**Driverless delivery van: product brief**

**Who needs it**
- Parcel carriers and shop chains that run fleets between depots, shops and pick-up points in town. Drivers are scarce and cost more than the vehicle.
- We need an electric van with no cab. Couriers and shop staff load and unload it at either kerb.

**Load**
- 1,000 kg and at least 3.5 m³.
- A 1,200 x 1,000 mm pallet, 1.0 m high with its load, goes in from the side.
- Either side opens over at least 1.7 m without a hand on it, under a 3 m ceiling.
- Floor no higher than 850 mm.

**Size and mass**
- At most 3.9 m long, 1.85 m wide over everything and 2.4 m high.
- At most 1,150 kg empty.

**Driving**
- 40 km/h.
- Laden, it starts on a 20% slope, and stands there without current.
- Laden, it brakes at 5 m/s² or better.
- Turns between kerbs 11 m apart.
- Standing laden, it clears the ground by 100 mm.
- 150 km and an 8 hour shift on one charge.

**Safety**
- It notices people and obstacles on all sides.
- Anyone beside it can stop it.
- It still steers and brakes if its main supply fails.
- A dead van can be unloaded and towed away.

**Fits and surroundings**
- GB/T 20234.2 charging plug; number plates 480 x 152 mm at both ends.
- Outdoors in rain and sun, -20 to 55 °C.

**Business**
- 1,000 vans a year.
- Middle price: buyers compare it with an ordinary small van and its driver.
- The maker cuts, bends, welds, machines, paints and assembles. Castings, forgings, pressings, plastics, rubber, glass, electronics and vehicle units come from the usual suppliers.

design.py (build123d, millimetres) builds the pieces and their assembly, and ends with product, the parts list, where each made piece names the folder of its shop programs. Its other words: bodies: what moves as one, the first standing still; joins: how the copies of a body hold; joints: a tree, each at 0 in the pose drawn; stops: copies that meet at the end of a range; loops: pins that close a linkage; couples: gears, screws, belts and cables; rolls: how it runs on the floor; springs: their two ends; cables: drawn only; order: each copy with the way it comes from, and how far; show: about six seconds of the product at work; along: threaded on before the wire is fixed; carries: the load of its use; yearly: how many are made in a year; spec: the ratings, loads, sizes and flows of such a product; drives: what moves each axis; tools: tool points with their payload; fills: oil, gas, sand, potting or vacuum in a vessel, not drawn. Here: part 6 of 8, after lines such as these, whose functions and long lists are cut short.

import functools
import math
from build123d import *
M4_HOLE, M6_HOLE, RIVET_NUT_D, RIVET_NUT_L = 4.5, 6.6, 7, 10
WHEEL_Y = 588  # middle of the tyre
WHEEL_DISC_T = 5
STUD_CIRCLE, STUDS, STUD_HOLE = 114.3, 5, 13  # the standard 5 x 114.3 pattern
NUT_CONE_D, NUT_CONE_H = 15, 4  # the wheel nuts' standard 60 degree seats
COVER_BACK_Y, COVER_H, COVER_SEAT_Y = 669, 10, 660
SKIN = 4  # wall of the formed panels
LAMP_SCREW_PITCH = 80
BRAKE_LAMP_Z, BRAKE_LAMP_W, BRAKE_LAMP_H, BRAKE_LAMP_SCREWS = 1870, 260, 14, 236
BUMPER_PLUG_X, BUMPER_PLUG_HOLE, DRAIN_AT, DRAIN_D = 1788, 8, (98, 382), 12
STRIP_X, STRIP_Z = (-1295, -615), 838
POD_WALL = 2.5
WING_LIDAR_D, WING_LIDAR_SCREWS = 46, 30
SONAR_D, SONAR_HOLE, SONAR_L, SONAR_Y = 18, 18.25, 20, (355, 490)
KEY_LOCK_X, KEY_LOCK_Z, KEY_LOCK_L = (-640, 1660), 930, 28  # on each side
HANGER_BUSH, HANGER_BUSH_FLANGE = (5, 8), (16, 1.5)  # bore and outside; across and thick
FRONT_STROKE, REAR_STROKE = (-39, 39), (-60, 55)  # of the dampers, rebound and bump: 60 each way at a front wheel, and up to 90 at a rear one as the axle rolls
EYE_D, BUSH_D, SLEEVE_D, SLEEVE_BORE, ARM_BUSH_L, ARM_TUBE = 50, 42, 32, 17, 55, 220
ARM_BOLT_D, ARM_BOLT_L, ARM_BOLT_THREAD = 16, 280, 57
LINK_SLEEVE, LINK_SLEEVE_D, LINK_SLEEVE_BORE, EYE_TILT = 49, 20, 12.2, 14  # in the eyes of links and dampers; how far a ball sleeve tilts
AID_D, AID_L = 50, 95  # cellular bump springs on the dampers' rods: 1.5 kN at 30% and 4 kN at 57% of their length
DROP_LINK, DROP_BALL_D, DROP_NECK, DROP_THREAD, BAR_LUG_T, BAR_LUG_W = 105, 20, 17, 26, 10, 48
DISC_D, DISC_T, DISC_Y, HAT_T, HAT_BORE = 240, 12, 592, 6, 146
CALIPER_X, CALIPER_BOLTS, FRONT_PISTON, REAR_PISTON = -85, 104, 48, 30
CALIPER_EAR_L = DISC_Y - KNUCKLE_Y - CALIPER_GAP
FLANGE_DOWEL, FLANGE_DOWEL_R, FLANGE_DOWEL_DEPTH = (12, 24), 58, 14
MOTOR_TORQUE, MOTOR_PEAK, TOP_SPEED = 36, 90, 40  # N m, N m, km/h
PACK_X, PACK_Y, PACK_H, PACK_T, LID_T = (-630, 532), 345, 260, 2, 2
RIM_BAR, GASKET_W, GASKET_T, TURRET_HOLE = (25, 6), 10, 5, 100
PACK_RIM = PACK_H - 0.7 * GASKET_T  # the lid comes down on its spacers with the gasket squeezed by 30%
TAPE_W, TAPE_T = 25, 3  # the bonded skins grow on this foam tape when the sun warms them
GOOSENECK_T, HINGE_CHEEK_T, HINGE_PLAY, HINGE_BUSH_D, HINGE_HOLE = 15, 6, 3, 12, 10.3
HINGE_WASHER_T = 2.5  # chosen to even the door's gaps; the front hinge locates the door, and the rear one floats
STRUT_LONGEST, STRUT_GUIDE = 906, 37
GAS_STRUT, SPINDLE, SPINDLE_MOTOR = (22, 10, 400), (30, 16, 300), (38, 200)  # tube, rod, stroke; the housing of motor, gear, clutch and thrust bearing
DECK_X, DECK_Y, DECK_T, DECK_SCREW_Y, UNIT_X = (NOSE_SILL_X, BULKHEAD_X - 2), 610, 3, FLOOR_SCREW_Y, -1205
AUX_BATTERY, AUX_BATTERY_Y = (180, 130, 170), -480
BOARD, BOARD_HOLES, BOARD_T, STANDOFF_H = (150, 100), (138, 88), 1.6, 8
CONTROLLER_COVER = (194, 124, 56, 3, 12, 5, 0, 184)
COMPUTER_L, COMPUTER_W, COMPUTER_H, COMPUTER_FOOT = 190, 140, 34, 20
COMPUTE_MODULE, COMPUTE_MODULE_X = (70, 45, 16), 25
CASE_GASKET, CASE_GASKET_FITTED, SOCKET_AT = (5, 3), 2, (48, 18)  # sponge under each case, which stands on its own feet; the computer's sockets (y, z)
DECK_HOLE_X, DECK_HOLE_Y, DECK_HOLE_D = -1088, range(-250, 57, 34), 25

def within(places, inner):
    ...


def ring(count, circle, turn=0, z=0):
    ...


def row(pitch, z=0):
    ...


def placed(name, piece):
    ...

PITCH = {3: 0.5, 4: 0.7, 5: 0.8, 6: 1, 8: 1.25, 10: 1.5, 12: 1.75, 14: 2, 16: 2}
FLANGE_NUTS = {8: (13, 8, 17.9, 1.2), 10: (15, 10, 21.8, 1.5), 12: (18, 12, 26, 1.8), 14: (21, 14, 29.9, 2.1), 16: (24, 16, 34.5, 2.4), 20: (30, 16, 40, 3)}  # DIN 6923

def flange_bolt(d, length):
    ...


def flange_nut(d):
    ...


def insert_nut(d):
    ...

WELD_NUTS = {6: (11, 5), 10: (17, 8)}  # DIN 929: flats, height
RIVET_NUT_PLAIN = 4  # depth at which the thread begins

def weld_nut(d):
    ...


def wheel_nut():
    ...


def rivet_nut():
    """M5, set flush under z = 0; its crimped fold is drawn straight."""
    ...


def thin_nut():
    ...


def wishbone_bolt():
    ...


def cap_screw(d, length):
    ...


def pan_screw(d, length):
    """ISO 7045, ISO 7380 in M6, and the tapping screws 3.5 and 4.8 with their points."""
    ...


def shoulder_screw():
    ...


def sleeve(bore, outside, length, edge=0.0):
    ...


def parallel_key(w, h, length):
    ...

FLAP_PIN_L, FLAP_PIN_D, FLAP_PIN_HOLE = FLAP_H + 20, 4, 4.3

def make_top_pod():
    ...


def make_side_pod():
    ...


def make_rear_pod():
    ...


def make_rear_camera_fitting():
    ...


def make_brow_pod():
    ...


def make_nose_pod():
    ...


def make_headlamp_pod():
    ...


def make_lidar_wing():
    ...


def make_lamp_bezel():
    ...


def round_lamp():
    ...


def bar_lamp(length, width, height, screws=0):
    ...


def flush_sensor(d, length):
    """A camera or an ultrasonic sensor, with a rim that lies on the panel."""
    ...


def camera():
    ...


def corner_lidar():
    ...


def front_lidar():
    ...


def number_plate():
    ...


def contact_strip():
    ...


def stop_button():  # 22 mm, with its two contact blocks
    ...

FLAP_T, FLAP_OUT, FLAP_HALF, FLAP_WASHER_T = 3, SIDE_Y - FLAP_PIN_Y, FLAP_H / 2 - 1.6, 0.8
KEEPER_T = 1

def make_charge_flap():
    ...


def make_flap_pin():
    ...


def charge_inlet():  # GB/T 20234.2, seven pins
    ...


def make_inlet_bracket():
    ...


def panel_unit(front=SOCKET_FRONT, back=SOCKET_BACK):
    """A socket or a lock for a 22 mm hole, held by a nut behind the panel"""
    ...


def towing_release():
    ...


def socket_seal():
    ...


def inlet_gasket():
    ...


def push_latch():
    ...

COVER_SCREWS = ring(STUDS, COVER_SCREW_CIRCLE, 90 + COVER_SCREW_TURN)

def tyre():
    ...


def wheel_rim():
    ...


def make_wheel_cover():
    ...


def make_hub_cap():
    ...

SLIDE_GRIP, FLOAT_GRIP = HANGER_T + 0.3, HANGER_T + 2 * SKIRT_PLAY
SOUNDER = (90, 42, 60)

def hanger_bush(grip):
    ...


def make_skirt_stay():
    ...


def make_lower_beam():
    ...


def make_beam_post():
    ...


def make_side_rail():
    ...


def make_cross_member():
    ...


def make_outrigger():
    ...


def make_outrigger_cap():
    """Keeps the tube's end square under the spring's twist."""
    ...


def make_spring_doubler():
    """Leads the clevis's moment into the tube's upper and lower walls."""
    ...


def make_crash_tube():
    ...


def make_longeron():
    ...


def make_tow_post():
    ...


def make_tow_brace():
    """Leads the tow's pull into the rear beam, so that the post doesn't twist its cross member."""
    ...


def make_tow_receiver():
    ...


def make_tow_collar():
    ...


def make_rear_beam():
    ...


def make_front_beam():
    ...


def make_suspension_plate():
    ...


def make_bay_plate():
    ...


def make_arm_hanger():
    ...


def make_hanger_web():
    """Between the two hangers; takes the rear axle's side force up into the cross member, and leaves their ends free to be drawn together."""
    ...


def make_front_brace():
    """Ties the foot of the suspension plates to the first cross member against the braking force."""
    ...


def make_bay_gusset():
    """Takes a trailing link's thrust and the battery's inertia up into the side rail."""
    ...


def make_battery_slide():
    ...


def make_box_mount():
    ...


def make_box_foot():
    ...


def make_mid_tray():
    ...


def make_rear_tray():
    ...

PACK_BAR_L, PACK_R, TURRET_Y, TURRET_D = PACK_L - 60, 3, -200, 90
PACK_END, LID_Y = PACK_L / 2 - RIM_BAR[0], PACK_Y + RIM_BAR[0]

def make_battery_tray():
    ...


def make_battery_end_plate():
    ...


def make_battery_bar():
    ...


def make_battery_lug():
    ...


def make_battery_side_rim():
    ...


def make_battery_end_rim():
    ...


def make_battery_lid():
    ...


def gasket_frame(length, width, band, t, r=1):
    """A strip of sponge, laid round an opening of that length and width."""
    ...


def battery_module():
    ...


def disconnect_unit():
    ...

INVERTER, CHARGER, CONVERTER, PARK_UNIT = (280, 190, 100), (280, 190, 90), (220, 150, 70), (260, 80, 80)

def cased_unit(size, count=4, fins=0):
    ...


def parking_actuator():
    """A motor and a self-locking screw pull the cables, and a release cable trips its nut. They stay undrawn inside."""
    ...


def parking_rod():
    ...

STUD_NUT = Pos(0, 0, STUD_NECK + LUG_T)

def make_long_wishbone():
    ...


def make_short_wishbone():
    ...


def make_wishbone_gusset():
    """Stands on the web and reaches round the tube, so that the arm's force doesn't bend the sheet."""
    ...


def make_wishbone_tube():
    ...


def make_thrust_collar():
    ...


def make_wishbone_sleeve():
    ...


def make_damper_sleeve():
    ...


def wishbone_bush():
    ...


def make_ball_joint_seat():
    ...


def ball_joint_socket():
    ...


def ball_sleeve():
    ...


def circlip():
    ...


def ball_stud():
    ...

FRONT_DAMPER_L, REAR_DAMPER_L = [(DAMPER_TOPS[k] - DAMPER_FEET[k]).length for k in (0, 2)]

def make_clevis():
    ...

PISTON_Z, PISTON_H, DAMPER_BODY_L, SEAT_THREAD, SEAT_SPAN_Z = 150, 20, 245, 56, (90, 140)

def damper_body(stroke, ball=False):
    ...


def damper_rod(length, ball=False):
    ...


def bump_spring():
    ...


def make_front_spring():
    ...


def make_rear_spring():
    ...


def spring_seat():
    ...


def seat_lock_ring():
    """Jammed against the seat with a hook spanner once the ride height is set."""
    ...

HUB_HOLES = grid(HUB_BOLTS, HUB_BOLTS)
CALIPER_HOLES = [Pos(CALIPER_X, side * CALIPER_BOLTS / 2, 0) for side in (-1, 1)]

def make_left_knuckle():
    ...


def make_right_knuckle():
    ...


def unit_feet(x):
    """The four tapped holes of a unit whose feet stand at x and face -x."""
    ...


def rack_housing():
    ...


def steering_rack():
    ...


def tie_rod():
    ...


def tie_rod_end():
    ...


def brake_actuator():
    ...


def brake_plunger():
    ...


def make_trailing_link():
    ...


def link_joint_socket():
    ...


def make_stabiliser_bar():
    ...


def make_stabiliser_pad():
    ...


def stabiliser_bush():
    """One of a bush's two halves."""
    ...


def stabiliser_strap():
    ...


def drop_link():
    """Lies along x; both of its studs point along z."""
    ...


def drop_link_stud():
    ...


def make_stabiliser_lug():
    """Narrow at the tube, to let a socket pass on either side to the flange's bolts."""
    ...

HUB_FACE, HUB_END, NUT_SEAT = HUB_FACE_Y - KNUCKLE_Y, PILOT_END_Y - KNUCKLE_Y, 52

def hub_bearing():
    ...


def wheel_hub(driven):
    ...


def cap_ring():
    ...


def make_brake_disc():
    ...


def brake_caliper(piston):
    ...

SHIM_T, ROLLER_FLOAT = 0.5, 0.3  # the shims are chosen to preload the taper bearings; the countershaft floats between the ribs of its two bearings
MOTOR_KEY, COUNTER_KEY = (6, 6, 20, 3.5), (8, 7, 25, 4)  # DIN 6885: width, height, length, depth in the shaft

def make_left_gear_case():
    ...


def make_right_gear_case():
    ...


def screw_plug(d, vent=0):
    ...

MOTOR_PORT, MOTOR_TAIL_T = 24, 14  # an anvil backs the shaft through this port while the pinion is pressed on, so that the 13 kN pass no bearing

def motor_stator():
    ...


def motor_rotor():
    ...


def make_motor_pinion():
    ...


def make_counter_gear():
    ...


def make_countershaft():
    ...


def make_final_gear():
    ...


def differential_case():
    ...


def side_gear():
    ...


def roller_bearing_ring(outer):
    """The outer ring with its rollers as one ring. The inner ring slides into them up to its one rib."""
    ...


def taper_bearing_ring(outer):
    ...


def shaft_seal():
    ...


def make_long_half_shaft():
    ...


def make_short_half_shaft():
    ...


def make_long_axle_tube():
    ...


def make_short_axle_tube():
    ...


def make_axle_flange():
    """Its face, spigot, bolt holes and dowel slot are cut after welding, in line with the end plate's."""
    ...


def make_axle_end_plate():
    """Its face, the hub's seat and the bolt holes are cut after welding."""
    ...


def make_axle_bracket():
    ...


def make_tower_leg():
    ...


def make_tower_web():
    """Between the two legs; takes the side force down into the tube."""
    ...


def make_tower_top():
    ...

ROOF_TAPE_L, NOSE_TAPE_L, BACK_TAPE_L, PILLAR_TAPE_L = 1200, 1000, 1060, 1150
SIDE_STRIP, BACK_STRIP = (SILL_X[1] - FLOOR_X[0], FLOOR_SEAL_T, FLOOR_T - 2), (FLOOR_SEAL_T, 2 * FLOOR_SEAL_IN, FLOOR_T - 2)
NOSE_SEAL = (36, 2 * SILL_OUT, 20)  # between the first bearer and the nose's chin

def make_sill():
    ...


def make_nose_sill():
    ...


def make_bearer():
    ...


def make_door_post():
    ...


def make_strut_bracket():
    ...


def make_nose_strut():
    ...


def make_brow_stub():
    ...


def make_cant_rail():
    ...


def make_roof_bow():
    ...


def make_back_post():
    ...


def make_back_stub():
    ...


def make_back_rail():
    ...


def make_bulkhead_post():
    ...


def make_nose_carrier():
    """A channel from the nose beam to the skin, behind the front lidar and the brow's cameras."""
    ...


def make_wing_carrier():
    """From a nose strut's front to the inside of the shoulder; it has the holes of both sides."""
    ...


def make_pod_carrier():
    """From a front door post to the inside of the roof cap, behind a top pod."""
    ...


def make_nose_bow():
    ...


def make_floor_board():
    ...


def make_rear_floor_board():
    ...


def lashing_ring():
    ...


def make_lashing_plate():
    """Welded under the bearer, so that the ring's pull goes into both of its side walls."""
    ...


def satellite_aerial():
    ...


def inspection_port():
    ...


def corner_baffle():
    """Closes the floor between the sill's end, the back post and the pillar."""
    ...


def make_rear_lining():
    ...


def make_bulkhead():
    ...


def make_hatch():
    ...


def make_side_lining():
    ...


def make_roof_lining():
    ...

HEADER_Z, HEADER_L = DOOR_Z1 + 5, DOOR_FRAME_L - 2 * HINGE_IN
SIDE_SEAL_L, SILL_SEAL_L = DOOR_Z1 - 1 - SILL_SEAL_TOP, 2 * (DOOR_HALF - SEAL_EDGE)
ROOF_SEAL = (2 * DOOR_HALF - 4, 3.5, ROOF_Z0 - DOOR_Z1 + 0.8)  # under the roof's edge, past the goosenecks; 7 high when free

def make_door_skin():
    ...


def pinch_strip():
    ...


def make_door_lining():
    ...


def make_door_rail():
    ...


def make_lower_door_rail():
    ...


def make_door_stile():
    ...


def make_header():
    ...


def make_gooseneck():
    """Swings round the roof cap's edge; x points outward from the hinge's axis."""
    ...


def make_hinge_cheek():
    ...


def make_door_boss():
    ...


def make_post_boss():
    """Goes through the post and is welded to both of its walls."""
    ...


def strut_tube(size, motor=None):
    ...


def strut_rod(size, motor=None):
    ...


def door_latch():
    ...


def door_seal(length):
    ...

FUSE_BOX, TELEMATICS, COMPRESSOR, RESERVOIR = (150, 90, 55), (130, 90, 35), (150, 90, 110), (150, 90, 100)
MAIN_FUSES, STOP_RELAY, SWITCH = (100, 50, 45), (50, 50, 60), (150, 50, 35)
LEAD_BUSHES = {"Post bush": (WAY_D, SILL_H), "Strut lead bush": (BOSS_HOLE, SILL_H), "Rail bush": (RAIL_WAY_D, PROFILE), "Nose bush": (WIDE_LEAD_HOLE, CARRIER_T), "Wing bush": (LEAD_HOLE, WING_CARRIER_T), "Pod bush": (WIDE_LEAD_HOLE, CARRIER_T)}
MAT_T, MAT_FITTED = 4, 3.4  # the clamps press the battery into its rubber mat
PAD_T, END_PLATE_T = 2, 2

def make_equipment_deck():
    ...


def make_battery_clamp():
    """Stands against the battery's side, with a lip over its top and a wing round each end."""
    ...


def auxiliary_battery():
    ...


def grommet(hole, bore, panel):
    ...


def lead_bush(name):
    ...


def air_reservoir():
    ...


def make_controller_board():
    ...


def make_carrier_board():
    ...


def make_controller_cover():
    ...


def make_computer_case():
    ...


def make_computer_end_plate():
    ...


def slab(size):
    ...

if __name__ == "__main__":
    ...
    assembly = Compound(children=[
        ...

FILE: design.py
        *placed("Skirt screw", pan_screw(4.8, 16)),  # Skirt screw
        *placed("Quarter screw", pan_screw(4.8, 16)),  # Quarter screw
        *placed("Stay screw", pan_screw(4.8, 16)),  # Stay screw
        *placed("Slide bush", hanger_bush(SLIDE_GRIP)),  # Slide bush
        *placed("Slide screw", pan_screw(4.8, 16)),  # Slide screw
        *placed("Float bush", hanger_bush(FLOAT_GRIP)),  # Float bush
        *placed("Float screw", pan_screw(4.8, 25)),  # Float screw
        *placed("Cheek screw", pan_screw(4.8, 16)),  # Cheek screw
        *placed("Bumper screw", pan_screw(5, 16)),  # Bumper screw
        *placed("Bumper nut", rivet_nut()),  # Bumper nut
        *placed("Bumper plug", grommet(BUMPER_PLUG_HOLE, 0, SKIN)),  # Bumper plug
        *placed("Liner screw", pan_screw(4.8, 16)),  # Liner screw
        *placed("Top pod", make_top_pod()),  # Top pod
        *placed("Side pod", make_side_pod()),  # Side pod
        *placed("Lidar wing", make_lidar_wing()),  # Lidar wing
        *placed("Rear pod", make_rear_pod()),  # Rear pod
        *placed("Rear camera fitting", make_rear_camera_fitting()),  # Rear camera fitting
        *placed("Brow pod", make_brow_pod()),  # Brow pod
        *placed("Nose pod", make_nose_pod()),  # Nose pod
        *placed("Headlamp pod", make_headlamp_pod()),  # Headlamp pod
        *placed("Lamp bezel", make_lamp_bezel()),  # Lamp bezel
        *placed("Charge flap", make_charge_flap()),  # Charge flap
        *placed("Flap pin", make_flap_pin()),  # Flap pin
        *placed("Camera", camera()),  # Camera
        *placed("Corner lidar", corner_lidar()),  # Corner lidar
        *placed("Front lidar", front_lidar()),  # Front lidar
        *placed("Ultrasonic sensor", flush_sensor(SONAR_D, SONAR_L)),  # Ultrasonic sensor
        *placed("Contact strip", contact_strip()),  # Contact strip
        *placed("Stop button", stop_button()),  # Stop button
        *placed("Stop button nut", sleeve(22, 29, 6)),  # Stop button nut
        *placed("Key lock", panel_unit(4, KEY_LOCK_L)),  # Key lock
        *placed("Towing release", towing_release()),  # Towing release
        *placed("Jump socket", panel_unit()),  # Jump socket
        *placed("Socket seal", socket_seal()),  # Socket seal
        *placed("Panel nut", sleeve(22, 29, 6)),  # Panel nut
        *placed("Tail lamp", round_lamp()),  # Tail lamp
        *placed("Headlamp", round_lamp()),  # Headlamp
        *placed("High brake lamp", bar_lamp(BRAKE_LAMP_W, 28, BRAKE_LAMP_H, BRAKE_LAMP_SCREWS)),  # High brake lamp
        *placed("Light strip", bar_lamp(STRIP_X[1] - STRIP_X[0], 24, 5)),  # Light strip
        *placed("Corner lamp", bar_lamp(170, 30, 25)),  # Corner lamp
        *placed("Front indicator", bar_lamp(110, 30, 15)),  # Front indicator
        *placed("Sounder", cased_unit(SOUNDER, 2)),  # Sounder
        *placed("Sounder screw", pan_screw(5, 16)),  # Sounder screw
        *placed("Sounder nut", rivet_nut()),  # Sounder nut
        *placed("Number plate", number_plate()),  # Number plate
        *placed("Charge inlet", charge_inlet()),  # Charge inlet
        *placed("Inlet gasket", inlet_gasket()),  # Inlet gasket
        *placed("Inlet bracket", make_inlet_bracket()),  # Inlet bracket
        *placed("Inlet bracket screw", pan_screw(5, 16)),  # Inlet bracket screw
        *placed("Sill nut", rivet_nut()),  # Sill nut
        *placed("Flap washer", sleeve(4.3, 9, FLAP_WASHER_T)),  # Flap washer
        *placed("Flap pin ring", sleeve(FLAP_PIN_D - 0.1, 9, 0.8)),  # Flap pin ring
        *placed("Flap keeper", sleeve(0, 16, KEEPER_T)),  # Flap keeper
        *placed("Push latch", push_latch()),  # Push latch
        *placed("Top pod screw", pan_screw(3.5, 16)),  # Top pod screw
        *placed("Side pod screw", pan_screw(3.5, 13)),  # Side pod screw
        *placed("Wing screw", pan_screw(3.5, 19)),  # Wing screw
        *placed("Brow screw", pan_screw(3.5, 16)),  # Brow screw
        *placed("Nose pod screw", pan_screw(3.5, 13)),  # Nose pod screw
        *placed("Rear pod screw", pan_screw(3.5, 13)),  # Rear pod screw
        *placed("Inlet screw", pan_screw(4, 20)),  # Inlet screw
        *placed("Inlet nut", insert_nut(4)),  # Inlet nut
        *placed("Lidar screw", pan_screw(3, 8)),  # Lidar screw
        *placed("Tail lamp screw", pan_screw(5, 16)),  # Tail lamp screw
        *placed("Headlamp screw", pan_screw(5, 12)),  # Headlamp screw
        *placed("Brake lamp screw", pan_screw(4, 25)),  # Brake lamp screw
        *placed("Brake lamp nut", insert_nut(4)),  # Brake lamp nut
        *placed("Front lidar screw", pan_screw(5, 16)),  # Front lidar screw
        *placed("Tyre", tyre()),  # Tyre
        *placed("Wheel rim", wheel_rim()),  # Wheel rim
        *placed("Wheel nut", wheel_nut()),  # Wheel nut
        *placed("Wheel cover", make_wheel_cover()),  # Wheel cover
        *placed("Cover screw", pan_screw(6, 10)),  # Cover screw
        *placed("Hub cap", make_hub_cap()),  # Hub cap
        *placed("Cap ring", cap_ring()),  # Cap ring
        *placed("Front hub bearing", hub_bearing()),  # Front hub bearing
        *placed("Front hub", wheel_hub(False)),  # Front hub
        *placed("Rear hub bearing", hub_bearing()),  # Rear hub bearing
        *placed("Rear hub", wheel_hub(True)),  # Rear hub
        *placed("Brake disc", make_brake_disc()),  # Brake disc
        *placed("Front caliper", brake_caliper(FRONT_PISTON)),  # Front caliper
        *placed("Rear caliper", brake_caliper(REAR_PISTON)),  # Rear caliper
        *placed("Front hub bolt", flange_bolt(10, 30)),  # Front hub bolt
        *placed("Front caliper bolt", flange_bolt(10, 30)),  # Front caliper bolt
        *placed("Rear hub bolt", flange_bolt(10, 25)),  # Rear hub bolt
        *placed("Rear caliper bolt", flange_bolt(10, 25)),  # Rear caliper bolt
        *placed("Brake actuator", brake_actuator()),  # Brake actuator
        *placed("Brake plunger", brake_plunger()),  # Brake plunger
        *placed("Parking actuator", parking_actuator()),  # Parking actuator
        *placed("Parking rod", parking_rod()),  # Parking rod
        *placed("Side rail", make_side_rail()),  # Side rail
        *placed("Cross member", make_cross_member()),  # Cross member
        *placed("Outrigger", make_outrigger()),  # Outrigger
        *placed("Outrigger cap", make_outrigger_cap()),  # Outrigger cap
        *placed("Spring doubler", make_spring_doubler()),  # Spring doubler
        *placed("Rear beam", make_rear_beam()),  # Rear beam
        *placed("Crash tube", make_crash_tube()),  # Crash tube
        *placed("Front beam", make_front_beam()),  # Front beam
        *placed("Lower beam", make_lower_beam()),  # Lower beam
        *placed("Beam post", make_beam_post()),  # Beam post
        *placed("Skirt stay", make_skirt_stay()),  # Skirt stay
        *placed("Suspension plate", make_suspension_plate()),  # Suspension plate
        *placed("Bay plate", make_bay_plate()),  # Bay plate
        *placed("Longeron", make_longeron()),  # Longeron
        *placed("Battery slide", make_battery_slide()),  # Battery slide
        *placed("Arm hanger", make_arm_hanger()),  # Arm hanger
        *placed("Hanger web", make_hanger_web()),  # Hanger web
        *placed("Front brace", make_front_brace()),  # Front brace
        *placed("Bay gusset", make_bay_gusset()),  # Bay gusset
        *placed("Tow post", make_tow_post()),  # Tow post
        *placed("Tow brace", make_tow_brace()),  # Tow brace
        *placed("Tow receiver", make_tow_receiver()),  # Tow receiver
        *placed("Tow collar", make_tow_collar()),  # Tow collar
        *placed("Mid tray", make_mid_tray()),  # Mid tray
        *placed("Rear tray", make_rear_tray()),  # Rear tray
        *placed("Box mount", make_box_mount()),  # Box mount
        *placed("Frame clevis", make_clevis()),  # Frame clevis
        *placed("Battery tray", make_battery_tray()),  # Battery tray
        *placed("Battery end plate", make_battery_end_plate()),  # Battery end plate
        *placed("Battery bar", make_battery_bar()),  # Battery bar
        *placed("Battery lug", make_battery_lug()),  # Battery lug
        *placed("Battery side rim", make_battery_side_rim()),  # Battery side rim
        *placed("Battery end rim", make_battery_end_rim()),  # Battery end rim
        *placed("Battery lid", make_battery_lid()),  # Battery lid
        *placed("Lid gasket", gasket_frame(2 * PACK_END, 2 * PACK_Y, GASKET_W, GASKET_T)),  # Lid gasket
        *placed("Lid spacer", sleeve(6.4, 11, PACK_H - PACK_RIM)),  # Lid spacer
        *placed("Turret grommet", grommet(TURRET_HOLE, TURRET_D - 1.4, LID_T)),  # Turret grommet
        *placed("Battery module", battery_module()),  # Battery module
        *placed("Battery disconnect unit", disconnect_unit()),  # Battery disconnect unit
        *placed("Module bolt", flange_bolt(8, 16)),  # Module bolt
        *placed("Lid screw", flange_bolt(6, 16)),  # Lid screw
        *placed("Battery bolt", flange_bolt(10, 20)),  # Battery bolt
        *placed("Battery nut", weld_nut(10)),  # Battery nut
        *placed("Inverter", cased_unit(INVERTER, fins=12)),  # Inverter
        *placed("Charger", cased_unit(CHARGER, fins=12)),  # Charger
        *placed("Converter", cased_unit(CONVERTER, fins=9)),  # Converter
        *placed("Rear tray bolt", flange_bolt(6, 16)),  # Rear tray bolt
        *placed("Mid tray bolt", flange_bolt(6, 16)),  # Mid tray bolt
        *placed("Tray nut", weld_nut(6)),  # Tray nut
        *placed("Long wishbone", make_long_wishbone()),  # Long wishbone
        *placed("Short wishbone", make_short_wishbone()),  # Short wishbone
        *placed("Wishbone tube", make_wishbone_tube()),  # Wishbone tube
        *placed("Thrust collar", make_thrust_collar()),  # Thrust collar

        *placed("Wishbone gusset", make_wishbone_gusset()),  # Wishbone gusset
        *placed("Ball joint seat", make_ball_joint_seat()),  # Ball joint seat
        *placed("Arm clevis", make_clevis()),  # Arm clevis
        *placed("Wishbone sleeve", make_wishbone_sleeve()),  # Wishbone sleeve
        *placed("Wishbone bush", wishbone_bush()),  # Wishbone bush
        *placed("Wishbone bolt", wishbone_bolt()),  # Wishbone bolt
        *placed("Wishbone nut", flange_nut(ARM_BOLT_D)),  # Wishbone nut
        *placed("Ball joint socket", ball_joint_socket()),  # Ball joint socket
        *placed("Ball joint stud", ball_stud()),  # Ball joint stud
        *placed("Ball joint clip", circlip()),  # Ball joint clip
        *placed("Ball joint nut", flange_nut(14)),  # Ball joint nut
        *placed("Left knuckle", make_left_knuckle()),  # Left knuckle
        *placed("Right knuckle", make_right_knuckle()),  # Right knuckle
        *placed("Front damper body", damper_body(FRONT_STROKE)),  # Front damper body
        *placed("Front damper rod", damper_rod(FRONT_DAMPER_L)),  # Front damper rod
        *placed("Front bump spring", bump_spring()),  # Front bump spring
        *placed("Damper sleeve", make_damper_sleeve()),  # Damper sleeve
        *placed("Rear damper body", damper_body(REAR_STROKE, ball=True)),  # Rear damper body
        *placed("Rear damper rod", damper_rod(REAR_DAMPER_L, ball=True)),  # Rear damper rod
        *placed("Rear damper ball", ball_sleeve()),  # Rear damper ball
        *placed("Rear bump spring", bump_spring()),  # Rear bump spring
        *placed("Spring seat", spring_seat()),  # Spring seat
        *placed("Seat lock ring", seat_lock_ring()),  # Seat lock ring
        *placed("Front spring", make_front_spring()),  # Front spring
        *placed("Rear spring", make_rear_spring()),  # Rear spring
        *placed("Eye bolt", flange_bolt(12, 80)),  # Eye bolt
        *placed("Eye nut", flange_nut(12)),  # Eye nut
        *placed("Steering rack housing", rack_housing()),  # Steering rack housing
        *placed("Steering rack", steering_rack()),  # Steering rack
        *placed("Tie rod", tie_rod()),  # Tie rod
        *placed("Tie rod end", tie_rod_end()),  # Tie rod end
        *placed("Tie rod end stud", ball_stud()),  # Tie rod end stud
        *placed("Tie rod end nut", flange_nut(14)),  # Tie rod end nut
        *placed("Tie rod lock nut", thin_nut()),  # Tie rod lock nut
        *placed("Unit bolt", flange_bolt(10, 25)),  # Unit bolt
        *placed("Trailing link", make_trailing_link()),  # Trailing link
        *placed("Link seat", make_ball_joint_seat()),  # Link seat
        *placed("Link joint socket", link_joint_socket()),  # Link joint socket
        *placed("Link joint ball", ball_sleeve()),  # Link joint ball
        *placed("Link joint clip", circlip()),  # Link joint clip
        *placed("Stabiliser bar", make_stabiliser_bar()),  # Stabiliser bar
        *placed("Stabiliser pad", make_stabiliser_pad()),  # Stabiliser pad
        *placed("Stabiliser bush", stabiliser_bush()),  # Stabiliser bush
        *placed("Stabiliser strap", stabiliser_strap()),  # Stabiliser strap
        *placed("Stabiliser bolt", flange_bolt(10, 16)),  # Stabiliser bolt
        *placed("Stabiliser lug", make_stabiliser_lug()),  # Stabiliser lug
        *placed("Drop link", drop_link()),  # Drop link
        *placed("Drop link stud", drop_link_stud()),  # Drop link stud
        *placed("Stabiliser nut", flange_nut(12)),  # Stabiliser nut
        *placed("Left gear case", make_left_gear_case()),  # Left gear case
        *placed("Right gear case", make_right_gear_case()),  # Right gear case
        *placed("Case bolt", cap_screw(8, 25)),  # Case bolt
        *placed("Case dowel", sleeve(0, 8, 20, 0.8)),  # Case dowel
        *placed("Drain plug", screw_plug(14)),  # Drain plug
        *placed("Breather plug", screw_plug(14, vent=9)),  # Breather plug
        *placed("Motor stator", motor_stator()),  # Motor stator
        *placed("Motor rotor", motor_rotor()),  # Motor rotor
        *placed("Motor plug", screw_plug(MOTOR_PORT)),  # Motor plug
        *placed("Motor bolt", cap_screw(10, 30)),  # Motor bolt
        *placed("Motor pinion", make_motor_pinion()),  # Motor pinion
        *placed("Motor key", parallel_key(*MOTOR_KEY[:3])),  # Motor key
        *placed("Countershaft", make_countershaft()),  # Countershaft
        *placed("Counter gear", make_counter_gear()),  # Counter gear
        *placed("Counter key", parallel_key(*COUNTER_KEY[:3])),  # Counter key
        *placed("Roller bearing outer ring", roller_bearing_ring(True)),  # Roller bearing outer ring
        *placed("Roller bearing inner ring", roller_bearing_ring(False)),  # Roller bearing inner ring
        *placed("Final gear", make_final_gear()),  # Final gear
        *placed("Final gear bolt", cap_screw(10, 25)),  # Final gear bolt
        *placed("Differential case", differential_case()),  # Differential case
        *placed("Side gear", side_gear()),  # Side gear
        *placed("Taper bearing outer ring", taper_bearing_ring(True)),  # Taper bearing outer ring
        *placed("Taper bearing inner ring", taper_bearing_ring(False)),  # Taper bearing inner ring
        *placed("Bearing shim", sleeve(45.1, 55, SHIM_T)),  # Bearing shim
        *placed("Shaft seal", shaft_seal()),  # Shaft seal
        *placed("Long half shaft", make_long_half_shaft()),  # Long half shaft
        *placed("Short half shaft", make_short_half_shaft()),  # Short half shaft
        *placed("Half shaft nut", flange_nut(20)),  # Half shaft nut
        *placed("Long axle tube", make_long_axle_tube()),  # Long axle tube
        *placed("Short axle tube", make_short_axle_tube()),  # Short axle tube
        *placed("Axle flange", make_axle_flange()),  # Axle flange
        *placed("Axle flange bolt", flange_bolt(12, 30)),  # Axle flange bolt
        *placed("Flange dowel", sleeve(0, *FLANGE_DOWEL, 1)),  # Flange dowel
        *placed("Axle end plate", make_axle_end_plate()),  # Axle end plate
        *placed("Axle bracket", make_axle_bracket()),  # Axle bracket
        *placed("Tower leg", make_tower_leg()),  # Tower leg
        *placed("Tower web", make_tower_web()),  # Tower web
        *placed("Tower top", make_tower_top()),  # Tower top
        *placed("Sill", make_sill()),  # Sill
        *placed("Nose sill", make_nose_sill()),  # Nose sill
        *placed("Bearer", make_bearer()),  # Bearer
        *placed("Door post", make_door_post()),  # Door post
        *placed("Nose strut", make_nose_strut()),  # Nose strut
        *placed("Brow stub", make_brow_stub()),  # Brow stub
        *placed("Cant rail", make_cant_rail()),  # Cant rail
        *placed("Roof bow", make_roof_bow()),  # Roof bow
        *placed("Back post", make_back_post()),  # Back post
        *placed("Back stub", make_back_stub()),  # Back stub
        *placed("Back rail", make_back_rail()),  # Back rail
        *placed("Bulkhead rail", make_back_rail()),  # Bulkhead rail
        *placed("Nose beam", make_back_rail()),  # Nose beam
        *placed("Bulkhead post", make_bulkhead_post()),  # Bulkhead post
        *placed("Lining post", make_bulkhead_post()),  # Lining post
        *placed("Strut bracket", make_strut_bracket()),  # Strut bracket
        *placed("Nose carrier", make_nose_carrier()),  # Nose carrier
        *placed("Wing carrier", make_wing_carrier()),  # Wing carrier
        *placed("Pod carrier", make_pod_carrier()),  # Pod carrier
        *placed("Header", make_header()),  # Header
        *placed("Nose bow", make_nose_bow()),  # Nose bow
        *placed("Box foot", make_box_foot()),  # Box foot
        *placed("Hinge cheek", make_hinge_cheek()),  # Hinge cheek
        *placed("Post boss", make_post_boss()),  # Post boss
        *placed("Box bolt", flange_bolt(12, 30)),  # Box bolt
        *placed("Box nut", flange_nut(12)),  # Box nut
        *placed("Roof tape", slab((ROOF_TAPE_L, TAPE_W, TAPE_T))),  # Roof tape
        *placed("Nose tape", slab((NOSE_TAPE_L, TAPE_W, TAPE_T))),  # Nose tape
        *placed("Back tape", slab((BACK_TAPE_L, TAPE_W, TAPE_T))),  # Back tape
        *placed("Pillar tape", slab((PILLAR_TAPE_L, TAPE_W, TAPE_T))),  # Pillar tape
        *placed("Floor board", make_floor_board()),  # Floor board
        *placed("Rear floor board", make_rear_floor_board()),  # Rear floor board
        *placed("Floor screw", pan_screw(4.8, 25)),  # Floor screw
        *placed("Lashing ring", lashing_ring()),  # Lashing ring
        *placed("Lashing bolt", flange_bolt(8, 65)),  # Lashing bolt
        *placed("Lashing plate", make_lashing_plate()),  # Lashing plate
        *placed("Inspection port", inspection_port()),  # Inspection port
        *placed("Floor side seal", slab(SIDE_STRIP)),  # Floor side seal
        *placed("Floor back seal", slab(BACK_STRIP)),  # Floor back seal
        *placed("Corner baffle", corner_baffle()),  # Corner baffle
        *placed("Nose seal", slab(NOSE_SEAL)),  # Nose seal
        *placed("Bulkhead", make_bulkhead()),  # Bulkhead
        *placed("Hatch", make_hatch()),  # Hatch
        *placed("Hatch screw", pan_screw(4.8, 16)),  # Hatch screw
        *placed("Side lining", make_side_lining()),  # Side lining
        *placed("Rear lining", make_rear_lining()),  # Rear lining
        *placed("Roof lining", make_roof_lining()),  # Roof lining
        *placed("Satellite aerial", satellite_aerial()),  # Satellite aerial
        *placed("Door skin", make_door_skin()),  # Door skin
        *placed("Pinch strip", pinch_strip()),  # Pinch strip
        *placed("Door lining", make_door_lining()),  # Door lining
        *placed("Door rail", make_door_rail()),  # Door rail
        *placed("Lower door rail", make_lower_door_rail()),  # Lower door rail
        *placed("Door stile", make_door_stile()),  # Door stile
        *placed("Gooseneck", make_gooseneck()),  # Gooseneck
        *placed("Door boss", make_door_boss()),  # Door boss
        *placed("Hinge bush", sleeve(10.04, HINGE_BUSH_D, GOOSENECK_T)),  # Hinge bush
        *placed("Hinge bolt", flange_bolt(10, 50)),  # Hinge bolt
        *placed("Hinge nut", insert_nut(10)),  # Hinge nut
        *placed("Hinge washer", sleeve(10.5, 20, HINGE_WASHER_T)),  # Hinge washer
        *placed("Door pin", shoulder_screw()),  # Door pin
        *placed("Post pin", shoulder_screw()),  # Post pin
        *placed("Gas spring tube", strut_tube(GAS_STRUT)),  # Gas spring tube
        *placed("Gas spring rod", strut_rod(GAS_STRUT)),  # Gas spring rod
        *placed("Spindle strut case", strut_tube(SPINDLE, SPINDLE_MOTOR)),  # Spindle strut case
        *placed("Spindle strut rod", strut_rod(SPINDLE, SPINDLE_MOTOR)),  # Spindle strut rod
        *placed("Door latch", door_latch()),  # Door latch
        *placed("Latch screw", pan_screw(5, 16)),  # Latch screw
        *placed("Latch nut", rivet_nut()),  # Latch nut
        *placed("Post seal", door_seal(SIDE_SEAL_L)),  # Post seal
        *placed("Sill seal", door_seal(SILL_SEAL_L)),  # Sill seal
        *placed("Roof seal", slab(ROOF_SEAL)),  # Roof seal
        *placed("Header seal", door_seal(HEADER_L)),  # Header seal
        *placed("Equipment deck", make_equipment_deck()),  # Equipment deck
        *placed("Grommet", grommet(DECK_HOLE_D, DECK_HOLE_D - 5, DECK_T)),  # Grommet
        *placed("Post bush", lead_bush("Post bush")),  # Post bush
        *placed("Strut lead bush", lead_bush("Strut lead bush")),  # Strut lead bush
        *placed("Rail bush", lead_bush("Rail bush")),  # Rail bush
        *placed("Nose bush", lead_bush("Nose bush")),  # Nose bush
        *placed("Wing bush", lead_bush("Wing bush")),  # Wing bush
        *placed("Pod bush", lead_bush("Pod bush")),  # Pod bush
        *placed("Deck screw", pan_screw(4.8, 16)),  # Deck screw
        *placed("Auxiliary battery", auxiliary_battery()),  # Auxiliary battery
        *placed("Battery mat", slab((AUX_BATTERY[0] - 10, AUX_BATTERY[1] - 10, MAT_T))),  # Battery mat
        *placed("Battery clamp", make_battery_clamp()),  # Battery clamp
        *placed("Fuse box", cased_unit(FUSE_BOX, 2)),  # Fuse box
        *placed("Main fuse block", cased_unit(MAIN_FUSES, 2)),  # Main fuse block
        *placed("Stop relay", cased_unit(STOP_RELAY, 2)),  # Stop relay
        *placed("Ethernet switch", cased_unit(SWITCH, 2)),  # Ethernet switch
        *placed("Telematics box", cased_unit(TELEMATICS, 2)),  # Telematics box
        *placed("Air compressor", cased_unit(COMPRESSOR, 2, 6)),  # Air compressor
        *placed("Air reservoir", air_reservoir()),  # Air reservoir
        *placed("Unit screw", pan_screw(4.8, 16)),  # Unit screw
        *placed("Controller board", make_controller_board()),  # Controller board
        *placed("Controller cover", make_controller_cover()),  # Controller cover
        *placed("Controller gasket", gasket_frame(*[size - 2 * POD_WALL + 0.4 for size in CONTROLLER_COVER[:2]], *CASE_GASKET, CONTROLLER_COVER[4] - POD_WALL)),  # Controller gasket
        *placed("Controller socket", panel_unit()),  # Controller socket
        *placed("Controller cover screw", pan_screw(3.5, 13)),  # Controller cover screw
        *placed("Carrier board", make_carrier_board()),  # Carrier board
        *placed("Compute module", slab(COMPUTE_MODULE)),  # Compute module
        *placed("Thermal pad", slab((50, 40, PAD_T))),  # Thermal pad
        *placed("Computer case", make_computer_case()),  # Computer case
        *placed("Computer end plate", make_computer_end_plate()),  # Computer end plate
        *placed("Computer gasket", gasket_frame(COMPUTER_L - 3, COMPUTER_W - 4, *CASE_GASKET)),  # Computer gasket
        *placed("Camera socket", panel_unit()),  # Camera socket
        *placed("Ethernet socket", panel_unit()),  # Ethernet socket
        *placed("Supply socket", panel_unit()),  # Supply socket
        *placed("End plate screw", pan_screw(3.5, 13)),  # End plate screw
        *placed("Standoff", sleeve(3, 4.2, STANDOFF_H)),  # Standoff
        *placed("Board screw", pan_screw(3, 8)),  # Board screw
    ])


# ======== The product: what each piece is ========

ABS, ASA, STEEL, MILD, STAINLESS = "ABS", "ASA", "structural steel S355", "mild steel S235", "stainless steel 304"
ALLOY, GEAR_STEEL, CAST_STEEL = "alloy steel 42CrMo4", "case-hardening steel 16MnCr5", "cast steel"
ALU, ALU_SHEET, PROFILE_ALU, CAST_ALU = "aluminium 6061-T6", "aluminium 5052-H32", "aluminium 6063-T6", "aluminium A356"
GLOSS, GLOSS_PLASTIC, MATT = "#0a0a0c paint", "#0a0a0c plastic", "#1a1b1d plastic"
WHITE, SILVER, PALE, BLACK_COAT, GREY_COAT = "#e6e8e6 paint", "#b4b5b0 paint", "#cfd2d8 plastic", "#17181a paint", "#4b4f55 paint"

WHEEL = "steel wheel 14 x 5.5J ET45, 5 x 114.3 with 60 degree cone seats, five M6 holes for a cover, with tyre 175/65 R14C"
FRONT_HUB = "double-row wheel hub bearing unit, 5 x 114.3, with cap groove and 12 V Hall speed sensor"
REAR_HUB = "double-row wheel hub bearing unit, splined JIS D 2001 28 x 26 x 1, 5 x 114.3, with cap groove and 12 V Hall speed sensor"
BRAKE_UNIT = "brake-by-wire actuator 12 V 60 A, ball screw and tandem master cylinder, 4000 N, 4600 N peak, stroke 35, with four-channel anti-lock valve block, wheel sensor inputs, speed output and stop input, CAN"
PARKING_UNIT = "electric parking brake actuator, a cable puller with 12 V 15 A motor and self-locking screw, 2500 N, 3000 N peak, stroke 30, with force sensor, two speed inputs, one of which feeds its sensor, stop input, capacitor reserve and emergency release cable, CAN"
RACK = "steering rack actuator with brushless motor 12 V 65 A and worm gear, 6000 N, 8000 N peak, two angle sensors, CAN, with tie rods"
ROD_END, BALL_JOINT = "tie rod end M14x1.5, sealed", "press-in suspension ball joint 38 mm with circlip groove and class 10.9 stud, sealed"  # their boots stay undrawn
FRONT_DAMPER, REAR_DAMPER = [f"coil-over damper with {eyes} eyes, end buffers and cellular polyurethane bump spring {AID_D} x {AID_L}, stroke {stroke[1] - stroke[0]}" for eyes, stroke in (("bushed", FRONT_STROKE), ("spherical", REAR_STROKE))]
LINK_JOINT = f"press-in cross-axis ball joint 38 mm with circlip groove, for an M12 bolt, {LINK_SLEEVE} long, sealed"
DROP_LINK_UNIT = f"stabiliser drop link with two sealed ball studs M12, {DROP_LINK} between centres"
MOTOR = f"permanent-magnet traction motor 76.8 V 7.5 kW, {MOTOR_TORQUE} N m, {MOTOR_PEAK} N m peak, 6000 rpm, with resolver, thermistor, Hall speed sensor and an M{MOTOR_PORT}x1.5 port behind its shaft, IP67"
DIFFERENTIAL = "bevel planetary differential, 1500 N m, side gears splined JIS D 2001 28 x 26 x 1"  # its two pinions stay undrawn
TAPER = "taper roller bearing 30209, 45 x 85 x 20.75"
ROLLER = "separable cylindrical roller bearing NJ 205, 25 x 52 x 15, C3, C 28.6 kN, C0 27 kN"
GAS_SPRING = f"gas strut 800 N with 10 mm eyes, {GAS_STRUT[0]} mm tube, {GAS_STRUT[2]} mm stroke, {STRUT_LONGEST} mm long"
SPINDLE_FORCE = 1500
SPINDLE_STRUT = f"self-locking spindle strut actuator with in-line motor 12 V 15 A, {SPINDLE_FORCE} N, stroke {SPINDLE[2]}, {STRUT_LONGEST - SPINDLE[2]} long when shut, 10 mm eyes, with Hall encoder and 1800 N slip clutch"
DOOR_SEAL = "self-adhesive hollow EPDM sponge door seal 13 x 19, 8 N on 100 mm when squeezed by a quarter"
TAPE = "double-sided acrylic foam bonding tape 25 x 3"
FLOOR_SEAL = "self-adhesive closed-cell EPDM sponge strip 18 x 6"
CASE_SEAL = "self-adhesive closed-cell EPDM sponge gasket 5 x 3"
STOP_BUTTON = "latching mushroom emergency stop switch for a 22 mm hole, 2 NC, IP65"


def xyz(v):
    return [round(c, 4) for c in (v.position if isinstance(v, Location) else Vector(v))]


def made(folder, material, finish):
    return {"folder": folder, "material": material, "finish": finish}


def standard(name):
    return {"bought": name}


def bought(name, grams, finish, threads=None, material=None):
    entry = {"bought": name, "grams": grams, "finish": finish, "threads": threads, "material": material}
    return {word: value for word, value in entry.items() if value}


def thread(male, d, pitch, start, end):
    return {"male": male, "d": d, "pitch": pitch, "from": xyz(start), "to": xyz(end)}


def tapped(places, d, depth):
    return [thread(False, d, PITCH[d], place, place * Pos(0, 0, depth)) for place in places]


def bolt(d, length, plain=0, grade="8.8"):
    grams = round(0.0062 * d * d * (length + 2.2 * d), 1)
    return bought(f"hex flange bolt M{d} x {length}, class {grade}, zinc plated, DIN 6921", grams, "zinc steel", [thread(True, d, PITCH[d], (0, 0, -plain), (0, 0, -length))], "steel")


def nut(d, fine=None):
    size = f"M{d}x{fine}" if fine else f"M{d}"
    return bought(f"serrated flange nut {size}, class 8, zinc plated, DIN 6923", round(0.012 * d**3, 1), "zinc steel", [thread(False, d, fine or PITCH[d], (0, 0, 0), (0, 0, FLANGE_NUTS[d][1]))], "steel")


def lock_nut(d):
    return {**nut(d), "bought": f"all-metal prevailing-torque flange nut M{d}, class 10, zinc plated, DIN 6927"}


def hanger_bush_entry(grip):
    return bought(f"flanged spacer bush {HANGER_BUSH[0]} x {HANGER_BUSH[1]} x {grip:g}, stainless", round(2.1 + 0.24 * grip, 1), "stainless steel", material="stainless steel")


def lead_bush_entry(name):
    hole, length = LEAD_BUSHES[name]
    return bought(f"flanged rubber cable bush for a {hole:.0f} mm hole, {length} long", round(0.004 * hole * (length + 5), 1), "black rubber", material="rubber EPDM")


def weld_nut_entry(d):
    flats, height = WELD_NUTS[d]
    return bought(f"hexagon weld nut M{d}, DIN 929, steel", round(0.0053 * flats**2 * height, 1), "steel", tapped([Pos()], d, height), "steel")


def rivet_nut_entry():
    return bought("knurled rivet nut M5 with reduced head, grip 0.5 to 3, zinc plated", 1.6, "zinc steel", [thread(False, 5, PITCH[5], (0, 0, -RIVET_NUT_PLAIN), (0, 0, -RIVET_NUT_L))], "steel")


STUD_THREADS = [thread(True, 12, 1.5, stud * Pos(0, 0, HAT_T), stud * Pos(0, 0, 27)) for stud in ring(STUDS, STUD_CIRCLE, z=HUB_FACE)]
STUD_THREAD = thread(True, 14, PITCH[14], STUD_NUT * Pos(0, 0, -2), STUD_NUT * Pos(0, 0, 16))
SEAT_MALE = thread(True, SEAT_THREAD, 2, *[(0, 0, z) for z in SEAT_SPAN_Z])
PLUG_THREAD = thread(True, 14, 1.5, (0, 0, 0), (0, 0, -12))
PANEL_THREAD = thread(True, 22, 1.5, (0, 0, 0), (0, 0, -12))
SHOULDER_SCREW = ("shoulder screw 10 x 12, M8, ISO 7379, 12.9", 22, "blackened steel", [thread(True, 8, PITCH[8], (0, 0, -3.1), (0, 0, -13))], "steel")
CIRCLIP = ("external circlip 38 x 1.75, DIN 471", 5.6, "blackened steel", None, "spring steel")

PIECES = {
    # Skin
    "Roof cap": made("roof_cap", ABS, GLOSS),
    "Nose": made("nose", ABS, GLOSS),
    "Left cheek": made("left_cheek", ABS, SILVER),
    "Right cheek": made("right_cheek", ABS, SILVER),
    "Left skirt": made("left_skirt", ABS, GLOSS),
    "Right skirt": made("right_skirt", ABS, GLOSS),
    "Left rear quarter": made("left_rear_quarter", ABS, GLOSS),
    "Right rear quarter": made("right_rear_quarter", ABS, GLOSS),
    "Left rear pillar": made("left_rear_pillar", ABS, GLOSS),
    "Right rear pillar": made("right_rear_pillar", ABS, GLOSS),
    "Rear panel": made("rear_panel", ABS, GLOSS),
    "Rear bumper": made("rear_bumper", ABS, GLOSS),
    "Front bumper": made("front_bumper", ABS, GLOSS),
    "Arch liner": made("arch_liner", ABS, MATT),
    "Liner rib": made("liner_rib", ABS, MATT),
    "Skirt hanger": made("hanger", ALU_SHEET, BLACK_COAT),
    "Quarter hanger": made("hanger", ALU_SHEET, BLACK_COAT),
    "Stay hanger": made("hanger", ALU_SHEET, BLACK_COAT),
    "Sliding hanger": made("sliding_hanger", ALU_SHEET, BLACK_COAT),
    "Cheek hanger": made("hanger", ALU_SHEET, BLACK_COAT),
    "Bumper hanger": made("hanger", ALU_SHEET, BLACK_COAT),
    "Skirt screw": standard("TAPPING 4.8x16"),
    "Quarter screw": standard("TAPPING 4.8x16"),
    "Stay screw": standard("TAPPING 4.8x16"),
    "Slide bush": hanger_bush_entry(SLIDE_GRIP),
    "Slide screw": standard("TAPPING 4.8x16"),
    "Float bush": hanger_bush_entry(FLOAT_GRIP),
    "Float screw": standard("TAPPING 4.8x25"),
    "Cheek screw": standard("TAPPING 4.8x16"),
    "Bumper screw": standard("ISO7045 M5x16"),
    "Bumper nut": rivet_nut_entry(),
    "Bumper plug": bought("push-in blanking plug, 8 mm hole, 4 mm panel", 1, "black rubber", material="rubber EPDM"),
    "Liner screw": standard("TAPPING 4.8x16"),
    # Pods, lamps and sensors
    "Top pod": made("top_pod", ASA, GLOSS_PLASTIC),
    "Side pod": made("side_pod", ASA, SILVER),
    "Lidar wing": made("lidar_wing", ASA, GLOSS_PLASTIC),
    "Rear pod": made("rear_pod", ASA, GLOSS_PLASTIC),
    "Rear camera fitting": made("rear_camera_fitting", ASA, GLOSS_PLASTIC),
    "Brow pod": made("brow_pod", ASA, GLOSS_PLASTIC),
    "Nose pod": made("nose_pod", ASA, GLOSS_PLASTIC),
    "Headlamp pod": made("headlamp_pod", ASA, GLOSS_PLASTIC),
    "Lamp bezel": made("lamp_bezel", ASA, GLOSS_PLASTIC),
    "Charge flap": made("charge_flap", ASA, GLOSS_PLASTIC),
    "Flap pin": made("flap_pin", STAINLESS, "stainless steel"),
    "Camera": bought("vehicle camera 3 MP, 9 to 16 V 1.5 W over coax, with locating pin and air nozzle, IP69K", 25, "#14161c plastic"),
    "Corner lidar": bought("short-range dome lidar 12 V 6 W, Ethernet, with air nozzle, IP67", 130, "#14161c plastic", tapped(row(WING_LIDAR_SCREWS), 3, 8)),
    "Front lidar": bought("long-range solid-state lidar 12 V 12 W, Ethernet, with air nozzle, IP67", 600, "#14161c plastic", tapped(row(LAMP_SCREW_PITCH), 5, 11)),
    "Ultrasonic sensor": bought("ultrasonic parking sensor 12 V 0.3 W, IP67", 14, MATT),
    "Contact strip": bought("safety contact edge 30 x 30, 12 V, normally closed", 600, "black rubber", material="rubber EPDM"),
    "Stop button": bought(STOP_BUTTON, 55, "red plastic", [thread(True, 22, 1.5, (0, 0, 0), (0, 0, -13))], "plastic"),
    "Stop button nut": bought(STOP_BUTTON, 3, MATT, [thread(False, 22, 1.5, (0, 0, 0), (0, 0, 6))], "plastic"),
    "Key lock": bought("key lock for a 22 mm hole, with lever and release cable, IP65", 90, "chrome", [PANEL_THREAD]),
    "Towing release": bought("key-locked pull knob for a 22 mm hole, for a release cable, IP65", 110, MATT, [PANEL_THREAD]),
    "Jump socket": bought("two-pole jump-start panel socket 12 V 50 A, M22, with cap, IP67", 45, MATT, [PANEL_THREAD], "plastic"),
    "Socket seal": bought("flat seal 22 x 28 x 1.5", 0.5, "black rubber", material="rubber EPDM"),
    "Panel nut": bought("slotted lock nut M22x1.5 for panel parts", 3, MATT, [thread(False, 22, 1.5, (0, 0, 0), (0, 0, 6))], "plastic"),
    "Tail lamp": bought("round LED tail, stop and indicator lamp with reversing centre, 12 V 6 W, IP67", 260, "#d8343c plastic", tapped(row(LAMP_SCREW_PITCH), 5, 13), "plastic"),
    "Headlamp": bought("round LED dipped headlamp 12 V 20 W, with aiming screws, IP67", 420, "#dfe6ee plastic", tapped(row(LAMP_SCREW_PITCH), 5, 13)),
    "High brake lamp": bought("LED high stop lamp 12 V 2 W, IP67", 90, "#a3141e plastic", material="plastic"),
    "Light strip": bought("LED light strip 12 V 6 W, warm white, IP67", 95, "#fff0d2 plastic", material="plastic"),
    "Corner lamp": bought("LED marker lamp 12 V 4 W, violet, with amber side indicator, IP67", 85, "#6a3cf0 plastic", material="plastic"),
    "Front indicator": bought("LED direction indicator lamp 12 V 3 W, amber, IP67", 60, "#f0a020 plastic", material="plastic"),
    "Sounder": bought("warning loudspeaker 12 V 20 W with amplifier, for horn, approach sound and voice, CAN, IP67", 350, MATT, material="plastic"),
    "Sounder screw": standard("ISO7045 M5x16"),
    "Sounder nut": rivet_nut_entry(),
    "Number plate": bought("number plate 480 x 152", 235, "#e9ecf0 paint", material="aluminium"),
    "Charge inlet": bought("charging inlet GB/T 20234.2, 250 V 32 A, IP55", 320, MATT, material="plastic"),
    "Inlet gasket": bought("flange gasket for a GB/T 20234.2 inlet, 1.5 mm", 6, "black rubber", material="rubber EPDM"),
    "Inlet bracket": made("inlet_bracket", ALU_SHEET, BLACK_COAT),
    "Inlet bracket screw": standard("ISO7045 M5x16"),
    "Sill nut": rivet_nut_entry(),
    "Flap washer": standard("NYLON M4"),
    "Flap pin ring": bought("push-on retaining ring for a 4 mm shaft, stainless", 0.2, "stainless steel", material="spring steel"),
    "Flap keeper": bought("self-adhesive steel counter plate 16 x 1 for a magnet catch", 1.6, "zinc steel", material="steel"),
    "Push latch": bought("push-push latch with magnet tip, 12 N, 10 mm hole", 8, MATT, material="plastic"),
    "Top pod screw": standard("TAPPING 3.5x16"),
    "Side pod screw": standard("TAPPING 3.5x13"),
    "Wing screw": standard("TAPPING 3.5x19"),
    "Brow screw": standard("TAPPING 3.5x16"),
    "Nose pod screw": standard("TAPPING 3.5x13"),
    "Rear pod screw": standard("TAPPING 3.5x13"),
    "Inlet screw": standard("ISO7045 M4x20"),
    "Inlet nut": standard("ISO10511 M4"),
    "Lidar screw": standard("ISO7045 M3x8"),
    "Tail lamp screw": standard("ISO7045 M5x16"),
    "Headlamp screw": standard("ISO7045 M5x12"),
    "Brake lamp screw": standard("ISO7045 M4x25"),
    "Brake lamp nut": standard("ISO10511 M4"),
    "Front lidar screw": standard("ISO7045 M5x16"),
    # Wheels, hubs and brakes
    "Tyre": bought(WHEEL, 7200, "#17181a rubber", material="rubber"),
    "Wheel rim": bought(WHEEL, 7000, BLACK_COAT, tapped(within([Pos(0, 0, COVER_SEAT_Y - WHEEL_Y)], COVER_SCREWS), 6, -WHEEL_DISC_T), "steel"),
    "Wheel nut": bought("wheel nut M12x1.5 with 60 degree cone, 19 across flats, class 10, zinc plated", 25, "zinc steel", [thread(False, 12, 1.5, (0, 0, -NUT_CONE_H), (0, 0, 12))], "steel"),
    "Wheel cover": made("wheel_cover", ASA, PALE),
    "Cover screw": {"bought": "ISO7380 M6x10", "finish": "blackened steel"},
    "Hub cap": made("hub_cap", ASA, PALE),
    "Cap ring": standard("ORING 64x2"),
    "Front hub bearing": bought(FRONT_HUB, 1300, "steel", tapped(HUB_HOLES, 10, 12)),
    "Front hub": bought(FRONT_HUB, 2500, "steel", STUD_THREADS),
    "Rear hub bearing": bought(REAR_HUB, 1300, "steel", tapped(HUB_HOLES, 10, 12)),
    "Rear hub": bought(REAR_HUB, 2300, "steel", STUD_THREADS),
    "Brake disc": made("brake_disc", "cast iron", "cast iron"),
    "Front caliper": bought(f"floating disc brake caliper with pads, {FRONT_PISTON} mm piston, 1430 N m at 10 MPa", 2600, "zinc steel", tapped(CALIPER_HOLES, 10, CALIPER_EAR_L)),
    "Rear caliper": bought(f"floating disc brake caliper with pads, {REAR_PISTON} mm piston, 560 N m at 10 MPa, and cable-worked ball-ramp parking brake, 690 N m at 690 N", 2700, "zinc steel", tapped(CALIPER_HOLES, 10, CALIPER_EAR_L)),
    "Front hub bolt": bolt(10, 30),
    "Front caliper bolt": bolt(10, 30, grade="10.9"),
    "Rear hub bolt": bolt(10, 25),
    "Rear caliper bolt": bolt(10, 25),
    "Brake actuator": bought(BRAKE_UNIT, 5400, "aluminium", tapped(unit_feet(0), 10, -22)),
    "Brake plunger": bought(BRAKE_UNIT, 350, "steel"),
    "Parking actuator": bought(PARKING_UNIT, 4200, MATT),
    "Parking rod": bought(PARKING_UNIT, 380, "zinc steel"),
    # Frame
    "Side rail": made("side_rail", STEEL, BLACK_COAT),
    "Cross member": made("cross_member", STEEL, BLACK_COAT),
    "Outrigger": made("outrigger", STEEL, BLACK_COAT),
    "Outrigger cap": made("outrigger_cap", STEEL, BLACK_COAT),
    "Spring doubler": made("spring_doubler", STEEL, BLACK_COAT),
    "Rear beam": made("rear_beam", STEEL, BLACK_COAT),
    "Crash tube": made("crash_tube", STEEL, BLACK_COAT),
    "Front beam": made("front_beam", STEEL, BLACK_COAT),
    "Lower beam": made("lower_beam", STEEL, BLACK_COAT),
    "Beam post": made("beam_post", STEEL, BLACK_COAT),
    "Skirt stay": made("skirt_stay", STEEL, BLACK_COAT),
    "Suspension plate": made("suspension_plate", STEEL, BLACK_COAT),
    "Bay plate": made("bay_plate", STEEL, BLACK_COAT),
    "Longeron": made("longeron", STEEL, BLACK_COAT),
    "Battery slide": made("battery_slide", STEEL, BLACK_COAT),
    "Arm hanger": made("arm_hanger", STEEL, BLACK_COAT),
    "Hanger web": made("hanger_web", STEEL, BLACK_COAT),
    "Front brace": made("front_brace", STEEL, BLACK_COAT),
    "Bay gusset": made("bay_gusset", STEEL, BLACK_COAT),
    "Tow post": made("tow_post", STEEL, BLACK_COAT),
    "Tow brace": made("tow_brace", STEEL, BLACK_COAT),
    "Tow receiver": made("tow_receiver", STEEL, BLACK_COAT),
    "Tow collar": made("tow_collar", STEEL, BLACK_COAT),
    "Mid tray": made("mid_tray", STEEL, BLACK_COAT),
    "Rear tray": made("rear_tray", STEEL, BLACK_COAT),
    "Box mount": made("box_mount", STEEL, BLACK_COAT),
    "Frame clevis": made("clevis", STEEL, BLACK_COAT),
    # Traction battery and power electronics
    "Battery tray": made("battery_tray", MILD, GREY_COAT),
    "Battery end plate": made("battery_end_plate", MILD, GREY_COAT),
    "Battery bar": made("battery_bar", MILD, GREY_COAT),
    "Battery lug": made("battery_lug", MILD, GREY_COAT),
    "Battery side rim": made("battery_side_rim", MILD, GREY_COAT),
    "Battery end rim": made("battery_end_rim", MILD, GREY_COAT),
    "Battery lid": made("battery_lid", ALU_SHEET, "aluminium"),
    "Lid gasket": bought("self-adhesive closed-cell EPDM gasket strip 10 x 5, 3.6 m", 28, "black rubber", material="foam"),
    "Lid spacer": bought("spacer ring 6.4 x 11 x 3.5, zinc plated", 1.7, "zinc steel", material="steel"),
    "Turret grommet": bought("sealing grommet for a 90 mm pipe, 100 mm hole, 2 mm panel", 16, "black rubber", material="rubber EPDM"),
    "Battery module": bought("LiFePO4 battery module 19.2 V 400 Ah, 7680 Wh, with thermistors and 250 W heating film with thermal cut-out", 49000, "#2c62a8 plastic"),
    "Battery disconnect unit": bought("battery manager with protection, insulation monitor, fuses of 300, 50 and 32 A, precharge, two 250 A contactors with 12 V coils, 15 A heater output fed by the charger, service plug and vent, CAN", 7500, MATT),
    "Module bolt": bolt(8, 16),
    "Lid screw": bolt(6, 16),
    "Battery bolt": bolt(10, 20),
    "Battery nut": weld_nut_entry(10),
    "Inverter": bought("traction inverter 60 to 96 V, 350 A peak, resolver input, through-way for a Hall speed sensor, CAN with end resistor, IP67", 5500, "aluminium"),
    "Charger": bought("on-board charger 3.3 kW, 87.6 V 38 A out, CAN, IP67", 4800, "aluminium"),
    "Converter": bought("DC-DC converter 76.8 V to 13.8 V, 1500 W, IP67", 2500, "aluminium"),
    "Rear tray bolt": bolt(6, 16),
    "Mid tray bolt": bolt(6, 16),
    "Tray nut": weld_nut_entry(6),
    # Suspension and steering
    "Long wishbone": made("long_wishbone", STEEL, BLACK_COAT),
    "Short wishbone": made("short_wishbone", STEEL, BLACK_COAT),
    "Wishbone tube": made("wishbone_tube", STEEL, BLACK_COAT),
    "Thrust collar": made("thrust_collar", STEEL, BLACK_COAT),
    "Wishbone gusset": made("wishbone_gusset", STEEL, BLACK_COAT),
    "Ball joint seat": made("ball_joint_seat", STEEL, BLACK_COAT),

    "Arm clevis": made("clevis", STEEL, BLACK_COAT),
    "Wishbone sleeve": made("wishbone_sleeve", ALLOY, "zinc steel"),
    "Wishbone bush": bought(f"polyurethane top-hat suspension bush {SLEEVE_D} x {BUSH_D} x {ARM_BUSH_L}, 95 Shore A", 52, "#c9a227 plastic", material="TPU"),
    "Wishbone bolt": bought(f"hex bolt M{ARM_BOLT_D} x {ARM_BOLT_L}, part threaded, class 10.9, zinc flake, ISO 4014", 470, "zinc steel",
                            [thread(True, ARM_BOLT_D, PITCH[ARM_BOLT_D], (0, 0, ARM_BOLT_THREAD - ARM_BOLT_L), (0, 0, -ARM_BOLT_L))], "steel"),
    "Wishbone nut": lock_nut(ARM_BOLT_D),
    "Ball joint socket": bought(BALL_JOINT, 160, "steel"),
    "Ball joint stud": bought(BALL_JOINT, 170, "steel", [STUD_THREAD]),
    "Ball joint clip": bought(*CIRCLIP),
    "Ball joint nut": lock_nut(14),
    "Left knuckle": made("left_knuckle", CAST_STEEL, BLACK_COAT),
    "Right knuckle": made("right_knuckle", CAST_STEEL, BLACK_COAT),
